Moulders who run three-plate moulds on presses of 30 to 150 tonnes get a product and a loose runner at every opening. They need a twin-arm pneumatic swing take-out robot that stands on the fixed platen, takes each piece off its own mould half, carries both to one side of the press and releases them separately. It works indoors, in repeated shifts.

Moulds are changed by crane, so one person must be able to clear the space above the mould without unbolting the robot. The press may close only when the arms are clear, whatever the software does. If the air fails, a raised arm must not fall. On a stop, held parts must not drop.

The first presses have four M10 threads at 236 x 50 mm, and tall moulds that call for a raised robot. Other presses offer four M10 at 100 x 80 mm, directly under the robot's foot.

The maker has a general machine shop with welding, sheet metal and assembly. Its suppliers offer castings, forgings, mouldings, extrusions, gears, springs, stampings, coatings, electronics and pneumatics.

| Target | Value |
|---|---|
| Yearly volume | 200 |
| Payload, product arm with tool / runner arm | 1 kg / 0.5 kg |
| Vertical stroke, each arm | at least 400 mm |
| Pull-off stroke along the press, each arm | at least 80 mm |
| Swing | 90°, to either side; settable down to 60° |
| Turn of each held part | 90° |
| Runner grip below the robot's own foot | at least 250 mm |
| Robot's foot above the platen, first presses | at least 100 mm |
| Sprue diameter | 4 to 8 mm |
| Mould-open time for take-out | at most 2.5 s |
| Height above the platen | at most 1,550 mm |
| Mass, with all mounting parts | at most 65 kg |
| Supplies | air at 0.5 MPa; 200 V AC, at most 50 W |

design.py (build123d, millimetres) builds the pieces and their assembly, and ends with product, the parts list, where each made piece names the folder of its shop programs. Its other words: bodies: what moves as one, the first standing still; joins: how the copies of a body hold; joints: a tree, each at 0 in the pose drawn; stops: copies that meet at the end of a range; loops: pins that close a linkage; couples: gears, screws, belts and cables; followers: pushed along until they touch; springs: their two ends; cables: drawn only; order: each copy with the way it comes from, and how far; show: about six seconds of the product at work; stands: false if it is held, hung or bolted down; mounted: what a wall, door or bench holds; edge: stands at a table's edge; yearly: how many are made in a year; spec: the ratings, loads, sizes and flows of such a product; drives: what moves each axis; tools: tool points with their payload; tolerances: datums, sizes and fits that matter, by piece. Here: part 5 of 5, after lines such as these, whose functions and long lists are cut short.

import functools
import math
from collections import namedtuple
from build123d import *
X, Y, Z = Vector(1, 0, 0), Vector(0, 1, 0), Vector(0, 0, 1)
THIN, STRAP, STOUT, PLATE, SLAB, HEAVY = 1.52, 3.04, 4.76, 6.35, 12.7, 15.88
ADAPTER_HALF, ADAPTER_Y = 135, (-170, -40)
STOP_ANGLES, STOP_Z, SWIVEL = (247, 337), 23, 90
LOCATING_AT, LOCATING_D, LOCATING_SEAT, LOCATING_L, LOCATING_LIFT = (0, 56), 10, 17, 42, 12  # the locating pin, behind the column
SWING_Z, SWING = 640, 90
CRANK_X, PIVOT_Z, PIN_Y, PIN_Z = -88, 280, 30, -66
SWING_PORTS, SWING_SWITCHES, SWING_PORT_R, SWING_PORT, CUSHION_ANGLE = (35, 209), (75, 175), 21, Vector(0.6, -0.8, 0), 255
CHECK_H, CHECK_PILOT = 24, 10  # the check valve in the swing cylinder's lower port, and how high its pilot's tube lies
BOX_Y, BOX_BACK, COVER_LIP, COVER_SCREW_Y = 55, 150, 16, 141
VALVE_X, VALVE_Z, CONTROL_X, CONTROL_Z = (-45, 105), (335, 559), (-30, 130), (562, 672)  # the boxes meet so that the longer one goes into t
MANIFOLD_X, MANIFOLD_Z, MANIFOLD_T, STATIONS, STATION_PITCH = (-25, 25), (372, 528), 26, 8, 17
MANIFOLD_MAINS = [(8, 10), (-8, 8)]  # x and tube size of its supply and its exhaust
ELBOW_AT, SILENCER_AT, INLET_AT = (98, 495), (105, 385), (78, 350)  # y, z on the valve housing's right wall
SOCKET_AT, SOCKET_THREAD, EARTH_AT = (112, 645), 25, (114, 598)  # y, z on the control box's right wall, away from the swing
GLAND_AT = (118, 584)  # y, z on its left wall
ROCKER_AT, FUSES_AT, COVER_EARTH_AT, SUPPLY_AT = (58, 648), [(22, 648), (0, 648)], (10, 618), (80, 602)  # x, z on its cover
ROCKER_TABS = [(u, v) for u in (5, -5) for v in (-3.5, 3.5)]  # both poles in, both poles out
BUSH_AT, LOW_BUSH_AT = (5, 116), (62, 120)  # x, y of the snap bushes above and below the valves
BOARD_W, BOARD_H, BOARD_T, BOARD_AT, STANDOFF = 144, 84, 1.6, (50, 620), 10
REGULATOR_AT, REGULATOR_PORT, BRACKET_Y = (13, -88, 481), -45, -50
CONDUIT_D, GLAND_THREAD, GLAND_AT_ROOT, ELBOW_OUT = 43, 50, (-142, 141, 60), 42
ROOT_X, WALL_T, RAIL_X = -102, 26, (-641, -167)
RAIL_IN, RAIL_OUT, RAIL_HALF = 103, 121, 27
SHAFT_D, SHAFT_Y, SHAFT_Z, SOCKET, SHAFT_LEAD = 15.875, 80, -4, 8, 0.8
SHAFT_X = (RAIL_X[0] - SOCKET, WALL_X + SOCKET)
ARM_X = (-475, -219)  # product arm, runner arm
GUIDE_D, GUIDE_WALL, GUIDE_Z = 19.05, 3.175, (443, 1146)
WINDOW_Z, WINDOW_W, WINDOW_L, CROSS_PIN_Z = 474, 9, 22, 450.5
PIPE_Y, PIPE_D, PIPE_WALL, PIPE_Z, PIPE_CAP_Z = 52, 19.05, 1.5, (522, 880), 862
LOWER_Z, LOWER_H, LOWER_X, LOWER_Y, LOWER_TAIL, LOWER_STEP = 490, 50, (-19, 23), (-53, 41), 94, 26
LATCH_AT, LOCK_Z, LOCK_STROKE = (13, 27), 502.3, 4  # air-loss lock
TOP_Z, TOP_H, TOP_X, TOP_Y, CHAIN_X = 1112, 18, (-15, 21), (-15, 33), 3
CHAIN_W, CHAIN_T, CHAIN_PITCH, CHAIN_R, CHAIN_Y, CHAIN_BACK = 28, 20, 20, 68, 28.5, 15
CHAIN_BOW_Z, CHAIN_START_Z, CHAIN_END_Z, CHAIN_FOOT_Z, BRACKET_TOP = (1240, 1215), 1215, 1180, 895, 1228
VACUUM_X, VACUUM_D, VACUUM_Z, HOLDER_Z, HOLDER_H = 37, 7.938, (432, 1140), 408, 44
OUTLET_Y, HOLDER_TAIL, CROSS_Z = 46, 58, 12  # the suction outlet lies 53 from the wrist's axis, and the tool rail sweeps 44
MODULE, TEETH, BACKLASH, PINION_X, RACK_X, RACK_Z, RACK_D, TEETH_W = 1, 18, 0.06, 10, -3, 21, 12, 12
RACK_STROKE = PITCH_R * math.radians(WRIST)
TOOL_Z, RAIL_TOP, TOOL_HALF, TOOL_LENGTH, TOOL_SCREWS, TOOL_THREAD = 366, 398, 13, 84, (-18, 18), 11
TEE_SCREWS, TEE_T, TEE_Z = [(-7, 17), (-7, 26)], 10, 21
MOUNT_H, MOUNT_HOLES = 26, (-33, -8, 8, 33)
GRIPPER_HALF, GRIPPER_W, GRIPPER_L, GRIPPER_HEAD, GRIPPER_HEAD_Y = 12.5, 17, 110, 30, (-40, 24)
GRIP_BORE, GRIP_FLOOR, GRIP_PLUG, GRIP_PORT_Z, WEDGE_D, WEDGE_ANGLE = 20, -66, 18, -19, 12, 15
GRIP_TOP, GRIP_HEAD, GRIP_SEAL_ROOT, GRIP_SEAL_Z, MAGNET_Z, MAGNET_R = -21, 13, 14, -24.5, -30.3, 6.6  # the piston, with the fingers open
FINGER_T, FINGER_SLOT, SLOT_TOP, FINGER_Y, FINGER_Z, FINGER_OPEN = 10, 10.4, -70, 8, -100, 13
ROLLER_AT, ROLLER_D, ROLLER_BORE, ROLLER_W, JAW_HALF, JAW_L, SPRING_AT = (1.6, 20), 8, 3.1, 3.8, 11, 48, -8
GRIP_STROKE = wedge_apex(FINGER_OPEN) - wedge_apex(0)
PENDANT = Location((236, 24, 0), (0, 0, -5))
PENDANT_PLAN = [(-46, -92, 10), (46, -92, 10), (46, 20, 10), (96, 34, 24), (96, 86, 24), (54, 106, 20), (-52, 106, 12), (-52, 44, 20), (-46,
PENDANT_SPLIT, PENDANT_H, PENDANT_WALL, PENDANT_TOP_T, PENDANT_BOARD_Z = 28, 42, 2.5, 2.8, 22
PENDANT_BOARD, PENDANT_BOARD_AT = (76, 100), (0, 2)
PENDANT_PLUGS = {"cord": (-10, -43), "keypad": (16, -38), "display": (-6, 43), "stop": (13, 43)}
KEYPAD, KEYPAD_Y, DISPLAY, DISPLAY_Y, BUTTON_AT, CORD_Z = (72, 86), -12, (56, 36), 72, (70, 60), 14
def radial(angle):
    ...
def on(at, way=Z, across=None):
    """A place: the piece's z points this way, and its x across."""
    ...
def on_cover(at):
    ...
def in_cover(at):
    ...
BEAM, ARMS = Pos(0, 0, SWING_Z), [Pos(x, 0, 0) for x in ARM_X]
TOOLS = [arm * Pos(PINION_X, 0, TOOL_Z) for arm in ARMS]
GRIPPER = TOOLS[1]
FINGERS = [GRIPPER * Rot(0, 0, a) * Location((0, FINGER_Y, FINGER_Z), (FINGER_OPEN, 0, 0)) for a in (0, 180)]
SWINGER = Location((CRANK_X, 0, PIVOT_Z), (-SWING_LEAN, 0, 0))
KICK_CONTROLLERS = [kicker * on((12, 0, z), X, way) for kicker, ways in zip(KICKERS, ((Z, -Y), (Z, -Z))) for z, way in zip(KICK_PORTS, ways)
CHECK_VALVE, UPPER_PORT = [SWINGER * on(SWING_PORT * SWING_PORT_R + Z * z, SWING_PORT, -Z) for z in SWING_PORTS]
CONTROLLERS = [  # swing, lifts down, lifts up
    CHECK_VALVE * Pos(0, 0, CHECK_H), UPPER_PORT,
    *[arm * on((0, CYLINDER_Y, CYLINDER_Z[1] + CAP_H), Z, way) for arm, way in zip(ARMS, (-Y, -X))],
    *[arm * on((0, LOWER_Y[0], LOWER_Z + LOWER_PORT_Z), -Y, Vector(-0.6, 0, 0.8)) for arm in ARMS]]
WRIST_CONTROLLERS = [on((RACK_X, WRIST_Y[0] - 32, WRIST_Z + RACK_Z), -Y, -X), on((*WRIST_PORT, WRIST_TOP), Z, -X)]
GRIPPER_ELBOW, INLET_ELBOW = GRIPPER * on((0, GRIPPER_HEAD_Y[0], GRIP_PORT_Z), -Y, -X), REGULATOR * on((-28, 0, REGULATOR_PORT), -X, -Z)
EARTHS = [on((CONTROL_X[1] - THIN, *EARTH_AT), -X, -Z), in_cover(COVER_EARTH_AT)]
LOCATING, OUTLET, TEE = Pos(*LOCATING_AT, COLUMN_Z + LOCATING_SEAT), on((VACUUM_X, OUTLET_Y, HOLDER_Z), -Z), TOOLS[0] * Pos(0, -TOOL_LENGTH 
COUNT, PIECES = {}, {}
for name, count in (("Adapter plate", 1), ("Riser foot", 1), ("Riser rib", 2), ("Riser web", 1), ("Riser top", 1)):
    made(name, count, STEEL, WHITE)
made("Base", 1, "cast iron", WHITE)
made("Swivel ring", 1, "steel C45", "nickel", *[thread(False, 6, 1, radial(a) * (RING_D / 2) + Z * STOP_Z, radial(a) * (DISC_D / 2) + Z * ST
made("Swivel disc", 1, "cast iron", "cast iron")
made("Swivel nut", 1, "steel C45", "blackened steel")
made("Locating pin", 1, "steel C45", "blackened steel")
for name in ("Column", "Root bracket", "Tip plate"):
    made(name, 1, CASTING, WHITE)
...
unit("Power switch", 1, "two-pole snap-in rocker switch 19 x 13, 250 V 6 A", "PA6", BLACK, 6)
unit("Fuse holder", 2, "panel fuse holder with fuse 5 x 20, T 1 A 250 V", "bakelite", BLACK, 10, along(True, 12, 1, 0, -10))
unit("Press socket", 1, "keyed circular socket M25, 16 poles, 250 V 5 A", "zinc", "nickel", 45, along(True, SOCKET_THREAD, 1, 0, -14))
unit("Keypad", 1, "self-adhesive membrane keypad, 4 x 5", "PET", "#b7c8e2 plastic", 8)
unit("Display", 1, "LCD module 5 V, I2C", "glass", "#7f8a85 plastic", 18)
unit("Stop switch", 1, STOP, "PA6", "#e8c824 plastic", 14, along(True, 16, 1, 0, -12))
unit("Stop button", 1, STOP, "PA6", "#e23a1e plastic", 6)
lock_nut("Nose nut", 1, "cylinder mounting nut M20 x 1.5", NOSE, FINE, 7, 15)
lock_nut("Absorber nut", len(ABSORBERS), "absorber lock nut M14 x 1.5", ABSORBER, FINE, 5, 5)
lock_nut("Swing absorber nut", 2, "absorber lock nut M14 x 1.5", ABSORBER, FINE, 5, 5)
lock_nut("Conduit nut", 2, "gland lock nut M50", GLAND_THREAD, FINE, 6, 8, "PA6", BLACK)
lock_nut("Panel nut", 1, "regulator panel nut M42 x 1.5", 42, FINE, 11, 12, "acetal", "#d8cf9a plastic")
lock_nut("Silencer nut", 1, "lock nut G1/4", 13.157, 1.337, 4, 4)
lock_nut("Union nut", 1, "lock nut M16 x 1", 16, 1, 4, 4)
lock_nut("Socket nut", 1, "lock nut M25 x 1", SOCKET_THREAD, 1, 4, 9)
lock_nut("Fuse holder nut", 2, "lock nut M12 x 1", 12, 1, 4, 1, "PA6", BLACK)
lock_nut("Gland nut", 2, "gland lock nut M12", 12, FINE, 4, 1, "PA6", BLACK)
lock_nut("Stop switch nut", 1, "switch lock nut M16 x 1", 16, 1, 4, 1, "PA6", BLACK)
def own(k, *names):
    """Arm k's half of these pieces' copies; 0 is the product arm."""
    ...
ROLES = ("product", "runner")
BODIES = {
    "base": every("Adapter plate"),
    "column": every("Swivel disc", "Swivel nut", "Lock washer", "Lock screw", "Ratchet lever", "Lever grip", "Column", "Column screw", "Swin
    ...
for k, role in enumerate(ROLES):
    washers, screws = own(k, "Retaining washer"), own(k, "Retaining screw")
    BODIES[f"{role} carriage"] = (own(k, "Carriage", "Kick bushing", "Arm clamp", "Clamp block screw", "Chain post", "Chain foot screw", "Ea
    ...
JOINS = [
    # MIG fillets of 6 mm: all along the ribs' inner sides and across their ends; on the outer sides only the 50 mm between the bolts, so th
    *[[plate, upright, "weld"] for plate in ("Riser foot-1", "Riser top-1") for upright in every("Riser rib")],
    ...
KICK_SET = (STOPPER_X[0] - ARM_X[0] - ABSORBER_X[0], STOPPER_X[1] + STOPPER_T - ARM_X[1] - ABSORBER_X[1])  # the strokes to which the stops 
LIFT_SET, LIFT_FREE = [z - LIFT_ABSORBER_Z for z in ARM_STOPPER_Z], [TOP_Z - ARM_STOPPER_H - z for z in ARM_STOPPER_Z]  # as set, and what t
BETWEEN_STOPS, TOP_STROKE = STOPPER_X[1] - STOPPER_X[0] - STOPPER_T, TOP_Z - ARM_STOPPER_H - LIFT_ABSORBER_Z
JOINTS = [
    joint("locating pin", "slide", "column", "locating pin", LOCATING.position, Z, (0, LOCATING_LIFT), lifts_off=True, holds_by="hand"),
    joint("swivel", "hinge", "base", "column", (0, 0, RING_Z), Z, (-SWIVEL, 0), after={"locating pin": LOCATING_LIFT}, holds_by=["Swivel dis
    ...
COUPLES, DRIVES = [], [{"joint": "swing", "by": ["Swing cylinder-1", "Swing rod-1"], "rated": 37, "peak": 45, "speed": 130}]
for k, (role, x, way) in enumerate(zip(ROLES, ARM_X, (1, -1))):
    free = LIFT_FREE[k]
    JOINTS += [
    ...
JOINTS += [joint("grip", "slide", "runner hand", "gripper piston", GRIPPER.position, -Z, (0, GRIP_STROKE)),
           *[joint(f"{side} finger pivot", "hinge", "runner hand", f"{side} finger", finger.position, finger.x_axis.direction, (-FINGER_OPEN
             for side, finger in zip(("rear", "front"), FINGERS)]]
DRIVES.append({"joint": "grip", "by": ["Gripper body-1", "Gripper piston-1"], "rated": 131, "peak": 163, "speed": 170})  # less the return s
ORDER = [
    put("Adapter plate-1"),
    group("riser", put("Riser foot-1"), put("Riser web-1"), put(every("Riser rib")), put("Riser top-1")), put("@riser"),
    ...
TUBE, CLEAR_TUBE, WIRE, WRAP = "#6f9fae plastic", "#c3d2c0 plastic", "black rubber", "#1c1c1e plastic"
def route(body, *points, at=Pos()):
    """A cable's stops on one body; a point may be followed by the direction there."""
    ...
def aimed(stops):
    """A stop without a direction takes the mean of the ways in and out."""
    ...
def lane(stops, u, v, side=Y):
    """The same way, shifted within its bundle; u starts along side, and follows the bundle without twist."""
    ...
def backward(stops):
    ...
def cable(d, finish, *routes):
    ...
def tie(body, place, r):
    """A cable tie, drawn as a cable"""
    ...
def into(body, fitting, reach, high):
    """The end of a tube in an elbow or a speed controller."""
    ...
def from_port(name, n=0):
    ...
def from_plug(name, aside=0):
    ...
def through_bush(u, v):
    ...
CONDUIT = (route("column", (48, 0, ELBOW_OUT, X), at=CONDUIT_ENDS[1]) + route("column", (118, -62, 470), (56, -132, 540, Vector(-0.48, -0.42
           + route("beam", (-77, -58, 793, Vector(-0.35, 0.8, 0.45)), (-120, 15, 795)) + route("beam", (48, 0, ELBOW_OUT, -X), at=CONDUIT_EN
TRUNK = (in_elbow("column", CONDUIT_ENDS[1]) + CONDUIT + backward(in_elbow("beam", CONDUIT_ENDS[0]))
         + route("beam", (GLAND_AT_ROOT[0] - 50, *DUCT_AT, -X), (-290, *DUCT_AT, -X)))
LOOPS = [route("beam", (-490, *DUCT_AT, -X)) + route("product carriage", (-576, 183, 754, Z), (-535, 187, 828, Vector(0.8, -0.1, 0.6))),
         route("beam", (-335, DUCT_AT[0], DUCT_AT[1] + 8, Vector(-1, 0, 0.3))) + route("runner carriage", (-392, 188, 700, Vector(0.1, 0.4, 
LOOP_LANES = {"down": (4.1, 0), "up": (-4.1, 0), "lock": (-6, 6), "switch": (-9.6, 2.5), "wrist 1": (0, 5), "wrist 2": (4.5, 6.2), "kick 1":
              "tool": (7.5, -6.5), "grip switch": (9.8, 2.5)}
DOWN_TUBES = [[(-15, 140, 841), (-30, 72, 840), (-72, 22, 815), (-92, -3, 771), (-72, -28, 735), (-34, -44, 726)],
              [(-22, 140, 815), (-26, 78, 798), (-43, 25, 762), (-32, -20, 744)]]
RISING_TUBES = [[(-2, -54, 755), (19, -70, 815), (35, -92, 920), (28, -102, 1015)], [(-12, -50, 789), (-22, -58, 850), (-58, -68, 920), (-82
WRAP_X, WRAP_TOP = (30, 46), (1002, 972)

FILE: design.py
def arm_cables(k):
    """Arm k's tubes and leads: each goes through the conduit, and up the loop to the chain post."""
    role, arm, bow = ROLES[k], ARMS[k], CHAIN_BOW_Z[k]
    on_carriage, on_cylinder, on_arm, on_hand = (functools.partial(route, f"{role} {link}", at=arm) for link in ("carriage", "cylinder", "arm", "hand"))
    far = CHAIN_Y + 2 * CHAIN_R

    def feed(name):
        n = list(LOOP_LANES).index(name)
        place = radial(45 + 90 * n + 180 * k) * 5.8 if n < 2 else radial(22.5 * (n - 2) + 180 * k) * 13
        return lane(TRUNK, place.X, place.Y, Z) + lane(LOOPS[k], *LOOP_LANES[name])

    wrap = (on_carriage((-30, 172, 890), (-5, 134, WRAP_TOP[k] - 45))
            + on_cylinder((WRAP_X[k], 98, WRAP_TOP[k]), (WRAP_X[k] / 2, PIPE_Y + 8, WRAP_TOP[k] - 40), (0, PIPE_Y, PIPE_Z[1] + 7, -Z)))
    pipe = lambda u, v: lane(wrap + on_cylinder((0, PIPE_Y, LOWER_Z + LOWER_STEP - 4, -Z)), u, v, X)
    forward = on_cylinder((-14, 80, 483, Y), (-28, 106, 515, Z), (-32, 55, 572), (-30, -20, 582))
    chain = (on_carriage((CHAIN_X, far - 2, CHAIN_FOOT_Z, Z), (CHAIN_X, far, bow, Z), (CHAIN_X, CHAIN_Y + CHAIN_R, bow + CHAIN_R, -Y), (CHAIN_X, CHAIN_Y, bow, -Z))
             + on_arm((CHAIN_X, CHAIN_Y - 1, CHAIN_END_Z + 12, -Z)))
    to_chain = on_carriage((-24, far + 3, CHAIN_FOOT_Z - 50))
    guide = lambda u, v: lane(to_chain + chain + on_arm((0, 0, GUIDE_Z[1], -Z), (0, 0, WINDOW_Z + 24, -Z), (-GUIDE_D / 2, 0, WINDOW_Z, Vector(-0.75, 0, -0.65))), u, v, X)
    lead = lambda name, u, v: from_plug(name) + through_bush(u, v) + route("column", (50 + u, 122 + v, 528))
    kick = ([route("product carriage", (-572, -2 * n, 775)) + route("product anchor", *way) + into("product anchor", KICK_CONTROLLERS[n], 24, 12)
             for n, way in enumerate(([(-582, -8, 722), (-615, 2, 682)], [(-578, 12, 722), (-572, 46, 690)]))] if k == 0 else
            [on_carriage((-52 - 4 * n, 20, 760), (-54 - 10 * n, -42, 747)) + into("runner carriage", KICK_CONTROLLERS[2 + n], 24, 12) for n in (0, 1)])
    tool = [cable(6, TUBE, from_port("vacuum"), feed("tool"), lane(to_chain + chain, 7, 0, X), on_arm((28, 22, 1176), (VACUUM_X, 0, VACUUM_Z[1] + 12, -Z), (VACUUM_X, 0, VACUUM_Z[1] + 2, -Z))),
            cable(6, CLEAR_TUBE, on_arm((VACUUM_X, OUTLET_Y, HOLDER_Z - 5, -Z), (VACUUM_X, OUTLET_Y, HOLDER_Z - 22, -Z), (60, 42, 352), (76, 4, 350)),  # a bow for the wrist's turn
                  route("product hand", (52, -TEE_T / 2, TEE_Z - 7), (TOOL_HALF + 6, -TEE_T / 2, TEE_Z, -X), (5, -TEE_T / 2, TEE_Z, -X), at=TEE))] if k == 0 else [
        cable(4, CLEAR_TUBE, from_port("grip"), feed("tool"), guide(2.1, 2.1), on_arm((-32, -6, 445), (-44, -14, 390)), on_hand((-46, -26, 330)),  # a bow for the wrist's turn
              into("runner hand", GRIPPER_ELBOW, 13, 8.5)),
        cable(3, WIRE, lead("grip", -5.5, -4), feed("grip switch"), guide(2.1, -2.1), on_arm((-32, 2, 445), (-38, -10, 390)), on_hand((-20, -20, 338), (PINION_X - 5, -GRIPPER_W - 4, TOOL_Z - 44, X)))]
    return [
        cable(8, TUBE, from_port(f"{role} lift"), feed("down"), on_carriage(*DOWN_TUBES[k]), on_cylinder(*RISING_TUBES[k]), into(f"{role} cylinder", CONTROLLERS[k + 2], 24, 12)),
        cable(8, TUBE, from_port(f"{role} lift", 1), feed("up"), pipe(-3.4, 0), forward, on_cylinder((-33, -58, 566)), into(f"{role} cylinder", CONTROLLERS[k + 4], 24, 12)),
        cable(4, CLEAR_TUBE, from_port("locks", k), feed("lock"), pipe(2.2, -4), on_cylinder((0, 62, 480), (9, 90, 484), (LATCH_AT[0], LOWER_Y[1] + 24, LOCK_Z, -Y))),
        cable(3, WIRE, lead(f"{role} up", -6 + 3.5 * k, 0), feed("switch"), pipe(2.4, 3.8), lane(forward, -6, 0, X),
              on_cylinder((-38, -62, 530), (-34, -65, 494), (-18, LOWER_Y[0] - 12, LOWER_Z - 8, X))),
        *[cable(4, CLEAR_TUBE, from_port(f"{role} kick", n), feed(f"kick {n + 1}"), lane(on_carriage(*DOWN_TUBES[k][:2]), -6, 4 * n - 2, X), kick[n]) for n in (0, 1)],
        *[cable(4, TUBE, from_port(f"{role} wrist", n), feed(f"wrist {n + 1}"), guide(-2.1, 2.1 - 4.2 * n), on_arm(*way), into(f"{role} arm", arm * WRIST_CONTROLLERS[n], 13, 8.5))
          for n, way in enumerate(([(-34, -22, 452), (-42, -68, 435)], [(-32, -12, 465), (-44, -30, 465)]))],
        *tool, cable(15, WRAP, wrap), cable(13, WRAP, chain),  # spiral wrap, drawn as a smooth sleeve
        *[tie(f"{role} cylinder", arm * Pos(x, y, z), 18.5) for x, y, z in ((*((0, -38, 750), (-2, -37, 788))[k],), (-3, -36, 572))],
        *[tie(body, on(point, way), 12.5) for body, point, way in aimed(LOOPS[k])[1:]]]


def swing_line(u, v):
    """Out of the valve housing's floor, and round under the swing cylinder."""
    return lane(route("column", (*LOW_BUSH_AT, VALVE_Z[0] + 12, -Z), (*LOW_BUSH_AT, VALVE_Z[0] - 6, -Z), (15, 112, 297), (-78, 72, 270), (-120, 5, 246), (-96, -40, 252)), u, v, X)


def in_pendant(plug, *points, aside=0):
    (u, v), (x, y) = PENDANT_PLUGS[plug], PENDANT_BOARD_AT
    return route("base", *points, (x + u + aside, y + v, PENDANT_BOARD_Z + BOARD_T + 4, -Z), at=PENDANT)


def from_socket(y, z):
    return route("column", (CONTROL_X[1] - 17, SOCKET_AT[0] + y, SOCKET_AT[1] + z, -X))


def from_rocker(n):
    return route("column", (*ROCKER_TABS[n], -16, -Z), at=on_cover(ROCKER_AT))


def mains(n):
    """One pole's way: socket, switch, fuse, power supply."""
    fuse, (x, z), finish = on_cover(FUSES_AT[n]), FUSES_AT[n], (LIVE, NEUTRAL)[n]
    bow = slack((80, 106, 662 - 4 * n), (34 + 4 * n, 102, 662 - 4 * n), (32 + 4 * n, 100, 642 + 3 * n), (58, 108, 642 - 3 * n))
    return [cable(2.4, finish, from_socket(5, 6 - 6 * n), bow, backward(from_rocker(n))),
            cable(2.4, finish, from_rocker(n + 2), route("column", (x + 16, 111 - 4 * n, z + 3 - 6 * n)), route("column", (0, 0, -33, Z), at=fuse)),
            cable(2.4, finish, route("column", (0, 4, -26, Y), at=fuse), route("column", (x + 10, 116, 628 - 4 * n)), to_supply(2 - n))]


def to_supply(n):
    """Its terminals, from below: minus, plus, earth, neutral, live."""
    return route("column", (-33, 8 * n, 30, -Z), (-33, 8 * n, 11, -Z), at=in_cover(SUPPLY_AT))


def from_lug(k, angle):
    return route("column", (*(radial(angle) * 4 + Z * 4.1), radial(angle) + Z * 0.5), at=EARTHS[k])


def slack(*points):
    """The leads to the control cover lie in bows, so that it can be set aside."""
    return route("column", *points)


LIVE, NEUTRAL, EARTH = "#7a4a2a plastic", "#2f58a8 plastic", "#7fae2c plastic"
CABLES = [
    cable(CONDUIT_D, "#2a2828 plastic", CONDUIT),  # the corrugated conduit, drawn smooth
    *arm_cables(0), *arm_cables(1),
    # Air: the works' hose to the regulator, on to the manifold, the exhaust, the swing cylinder's two tubes, and its check valve's pilot.
    cable(11, "#b7a23f rubber", route("base", (150, 360, 6), (112, 280, 6), (98, 70, 55)), route("column", (70, -48, 174), (40, -78, 228), (0, -84, 280), (-28, -82, 340)),
          into("column", INLET_ELBOW, 38, 18)),
    cable(10, WIRE, route("column", (REGULATOR_AT[0] + 44, REGULATOR_AT[1], REGULATOR_AT[2] + REGULATOR_PORT, X), (120, -66, 424), (162, 0, 380), (158, 60, 354),
                          (VALVE_X[1] + 14, *INLET_AT, -X), (VALVE_X[1] - 14, *INLET_AT, -X), (40, 74, 343), (MANIFOLD_MAINS[0][0], BOX_Y + THIN + 14, MANIFOLD_Z[0] + 2, Z))),
    cable(8, WIRE, route("column", (MANIFOLD_MAINS[1][0], BOX_Y + THIN + 14, MANIFOLD_Z[0] + 2, -Z), (14, 92, 346), (52, 103, 372), (VALVE_X[1] - 10, *SILENCER_AT, X))),
    cable(8, TUBE, from_port("swing"), route("column", (76, 82, 384)), swing_line(4.2, 2.5), into("swing cylinder", CONTROLLERS[0], 24, 12)),
    cable(8, WIRE, from_port("swing", 1), route("column", (66, 82, 378)), swing_line(-4.2, 2.5), route("swing cylinder", (1, -44, 20), (8, -41, 100), at=SWINGER),
          into("swing cylinder", CONTROLLERS[1], 24, 12)),
    cable(4, CLEAR_TUBE, from_port("swing pilot"), route("column", (52, 94, 356)), swing_line(0, 8.2), into("swing cylinder", CHECK_VALVE, 17, CHECK_PILOT)),
    # Leads: swing switches, valves, the press's interlock, mains, earth, 24 V, and the pendant with what is in it.
    *[cable(3, WIRE, from_plug(name), through_bush(3.5 * n - 3, 5.5), route("column", (10 + 4 * n, 126, 400)), swing_line(3.5 * n - 2, -5),
            route("swing cylinder", (-8 - 3.5 * n, -36, 20), (0, -27, z - 13, Z), at=SWINGER)) for n, (name, z) in enumerate(zip(("swing in", "swing out"), SWING_SWITCHES))],
    cable(6, "#77797b plastic", from_plug("valves"), through_bush(4, -2), route("column", (0, BOX_Y + THIN + 30, MANIFOLD_Z[1] - 1, -Z))),
    cable(6, "#77797b plastic", from_plug("press"), route("column", (34, 97, 654), (80, 100, 648)), backward(from_socket(-5, 2))),
    *mains(0), *mains(1),
    cable(2.4, EARTH, from_socket(0, -7), route("column", (104, 106, 628)), backward(from_lug(0, 180))),
    cable(2.4, EARTH, from_lug(0, 270), slack((106, 114, 622), (44, 104, 628), (36, 102, 612), (66, 108, 614), (66, 114, 632), (30, 126, 630)), backward(from_lug(1, 45))),
    cable(2.4, EARTH, from_lug(1, 315), route("column", (28, 120, 606)), to_supply(0)),
    *[cable(2, finish, backward(to_supply(n)), slack((70, 106 + 3 * n, 596 + 4 * n), (110, 104 + 3 * n, 598 + 4 * n), (96, 96 + n, 614 + 3 * n)), backward(from_plug("supply", 4 * n + 6)))
      for n, finish in ((-1, "#b92a20 plastic"), (-2, WIRE))],
    cable(6.5, WIRE, from_plug("pendant"), route("column", (6, 100, 600), (CONTROL_X[0] + 10, *GLAND_AT, -X), (CONTROL_X[0] - 22, *GLAND_AT, -X),
                                                 (-72, 138, 574, Vector(0, 0.8, -0.6)), (-66, 170, 420), (20, 180, 250)),
          route("base", (95, 130, 110), (122, 30, 45), (136, -50, 22), (152, -108, 4), (190, -138, 4),
                *[(236 + 46 * radial(a).X, -116 + 34 * radial(a).Y, z) for a, z in zip(range(-90, 560, 90), (4, 4, 26, 11, 11, 11, 33, 18))]),
          in_pendant("cord", (0, -150, CORD_Z + 6), (0, PENDANT_PLAN[0][1] - 22, CORD_Z, Y), (0, PENDANT_PLAN[0][1] + 8, CORD_Z, Y), (-12, -55, 33))),
    *[cable(1.4, "#b92a20 plastic", in_pendant("stop", (BUTTON_AT[0] - 7, BUTTON_AT[1] + 2 * s, PENDANT_H - 24, -X), (44, 54 + 2 * s, 31), (22, 47 + 2 * s, 35), aside=-2.5 * s))
      for s in (-1.5, -0.5, 0.5, 1.5)],
    cable(1.5, "#77797b plastic", in_pendant("display", (-6, DISPLAY_Y - DISPLAY[1] / 2 - 2, PENDANT_H - 6, -Y))),
    cable(0.3, "#b7c8e2 plastic", in_pendant("keypad", (PENDANT_PLUGS["keypad"][0], KEYPAD_Y - 32, PENDANT_H - 1, -Z)))]


def both_arms(**moves):
    return {f"{role} {name}".replace("_", " "): value[k] if isinstance(value, (tuple, list)) else value for name, value in moves.items() for k, role in enumerate(ROLES)}


# Unpowered, the kick valves hold both arms out against their stoppers, in the middle of the open mould. To pick, the cylinders draw in:
# the product arm goes to the moving half, which its tool faces, and the runner arm to the fixed half. Going out again draws the work off.
WAITING = (KICK_SET[0], KICK_SET[1] - 45)
SHOW = [
    {"move": {**both_arms(lock=LOCK_STROKE, lift_setting=LIFT_FREE), "runner kick setting": -45}, "seconds": 0.3},
    {"move": both_arms(kick=WAITING), "seconds": 0.25},
    {"move": both_arms(lift=TOP_STROKE), "seconds": 0.5},
    {"move": both_arms(kick=0), "seconds": 0.3},
    {"move": {"grip": GRIP_STROKE}, "seconds": 0.25},
    {"move": both_arms(kick=WAITING), "seconds": 0.3},
    {"move": both_arms(lift=0), "seconds": 0.5},
    {"move": {"swing": SWING, "angle setting": 0, **both_arms(rack_stroke=RACK_STROKE)}, "seconds": 0.8},
    {"move": both_arms(lift=TOP_STROKE), "seconds": 0.5},
    {"move": {"grip": 0}, "seconds": 0.25},
    {"move": both_arms(lift=0), "seconds": 0.5},
    {"move": {"swing": 0, "angle setting": 0, **both_arms(rack_stroke=0)}, "seconds": 0.8},
    {"move": both_arms(kick=0), "seconds": 0.25},
    {"move": {**both_arms(lock=0, lift_setting=0), "runner kick setting": 0, "locating pin": LOCATING_LIFT}, "seconds": 0.3},
    {"move": {"swivel": -SWIVEL / 2}, "seconds": 0.5},
    {"move": {"swivel": 0}, "seconds": 0.5},
    {"move": {"locating pin": 0}, "seconds": 0.15}]

# Rails and kick shafts both seat between the root bracket and the tip plate, so their lengths are held closely.
RAIL_END, SHAFT_END = (RAIL_X[1] - RAIL_X[0]) / 2, SHAFT_X[1] - SHAFT_X[0]
RAIL_LENGTH = {"datums": [[RAIL_END, RAIL_IN + 1, 0], [0, RAIL_IN, 0], [0, RAIL_IN + 5, -RAIL_HALF]], "features": [{"at": [-RAIL_END, RAIL_IN + 1, 0], "place": 0.05}]}
SHAFT_LENGTH = {"datums": [[0, SHAFT_D / 3, SHAFT_END], [0, SHAFT_D / 2, SHAFT_END / 2]], "features": [{"at": [0, SHAFT_D / 3, 0], "place": 0.05}]}

product = {
    "name": "Twin-arm pneumatic swing take-out robot for an injection moulding press",
    "yearly": 200,
    "pieces": PIECES,

    "bodies": BODIES,
    "joins": JOINS,
    "joints": JOINTS,
    "loops": [{"between": ["swing rod", "angle pin"], "at": [CRANK_X, PIN_Y, SWING_Z + PIN_Z], "axis": [1, 0, 0]}],
    "couples": COUPLES,
    "followers": [{"joint": f"{side} finger pivot", "between": [f"Roller-{k + 1}", "Gripper piston-1"], "toward": 1} for k, side in enumerate(("rear", "front"))],
    "springs": [{"copy": "Piston spring-1", "from": ["runner hand", list((GRIPPER * Pos(0, 0, GRIP_FLOOR)).position)],
                 "to": ["gripper piston", list((GRIPPER * Pos(0, 0, GRIP_TOP - GRIP_HEAD)).position)]},
                {"copy": "Finger spring-1", "from": ["rear finger", list((FINGERS[0] * Pos(0, -1, SPRING_AT)).position)],
                 "to": ["front finger", list((FINGERS[1] * Pos(0, -1, SPRING_AT)).position)]}],
    "stops": [{"joint": "swivel", "at": 0, "between": ["Swivel disc-1", "Swivel stop screw-1"]}, {"joint": "swivel", "at": -SWIVEL, "between": ["Swivel disc-1", "Swivel stop screw-2"]},
              *[{"joint": "swing", "at": at, "between": own(k, "Striker", "Swing absorber")} for k, at in enumerate((0, SWING))]],
    "drives": DRIVES,
    "tools": [{"on": "Tool mount-1", "at": list((TOOLS[0] * Pos(0, 0, -MOUNT_H)).position), "payload_kg": 1},
              {"on": "Finger-1", "at": list((GRIPPER * Pos(0, 0, FINGER_Z - JAW_L + 8)).position), "payload_kg": 0.5}],
    # Supply: 200 V 0.25 A comes from the press through the socket, the two-pole switch and a 1 A fuse in each pole to the power supply. Box and cover each have an earth stud, on bare metal.
    # Rails: 24 V 1.1 A from the power supply, of which 0.5 A is used; 5 V 0.5 A from a converter on the relay board, for its logic and the pendant.
    # Stop circuit: 24 V runs through the pendant's stop switch, the press's stop contact and its gate contact. Only this rail feeds the dump valve, the coils of swing, lifts
    #     and kicks, and the two permit relays. When it opens, the dump valve vents lifts, kicks and locks, so no stroke starts, and the lock pins catch the arms that are up;
    #     the swing valve shuts its centre and holds the beam. Gripper and vacuum take their air ahead of the dump valve and their 24 V ahead of the stop, and keep hold.
    #     The stop switch's second contact goes to the press, and stops that. The latched button also keeps the air off while the stops are set by hand.
    # Mould area free: both up switches and the swing-out switch each work a force-guided relay. Their contacts tell the press "both arms up, or swung out" with no help
    #     from the processor, and the permit to close lies in series with them. The processor reads their other contacts back in every cycle.
    # Drivers: a TBD62083 switches eight solenoids of 23 mA (swing in and out, two kicks, two lifts, grip, vacuum) through the valve cable; the wrists share the swing valve.
    #     Transistors switch the two permit relays (close, eject) and the buzzer.
    # Inputs, through optocouplers at 5 mA: swing in, swing out, product arm up, runner arm up and sprue held, each by its own lead and socket; the vacuum switch through the
    #     valve cable; mould open and the stop circuit through the interlock cable. There are no motors, encoders or brakes: every axis runs against stops.
    "cables": CABLES,
    "order": ORDER,
    "show": SHOW,
    "stands": False,
    "mounted": ["Adapter plate-1"],
    "edge": [-1, 0, ADAPTER_HALF],  # the platen ends here, and the mould's room begins
    "tolerances": {"together": [["Wrist block", "Guide tube"], ["Swivel disc", "Swivel ring"], ["Root bracket", "Swing shaft"]],
                   "Front rail": RAIL_LENGTH, "Rear rail": RAIL_LENGTH, "Kick shaft": SHAFT_LENGTH},
    "spec": {"grams": 49000, "volts": 200, "watts": 50,
             "flows": [{"of": "air", "bar": 0.8, "in": [ARM_X[0] + VACUUM_X, OUTLET_Y, HOLDER_Z - 12], "out": [ARM_X[0] + VACUUM_X, 0, VACUUM_Z[1] + 9], "bore": 4}]},  # the suction line
}
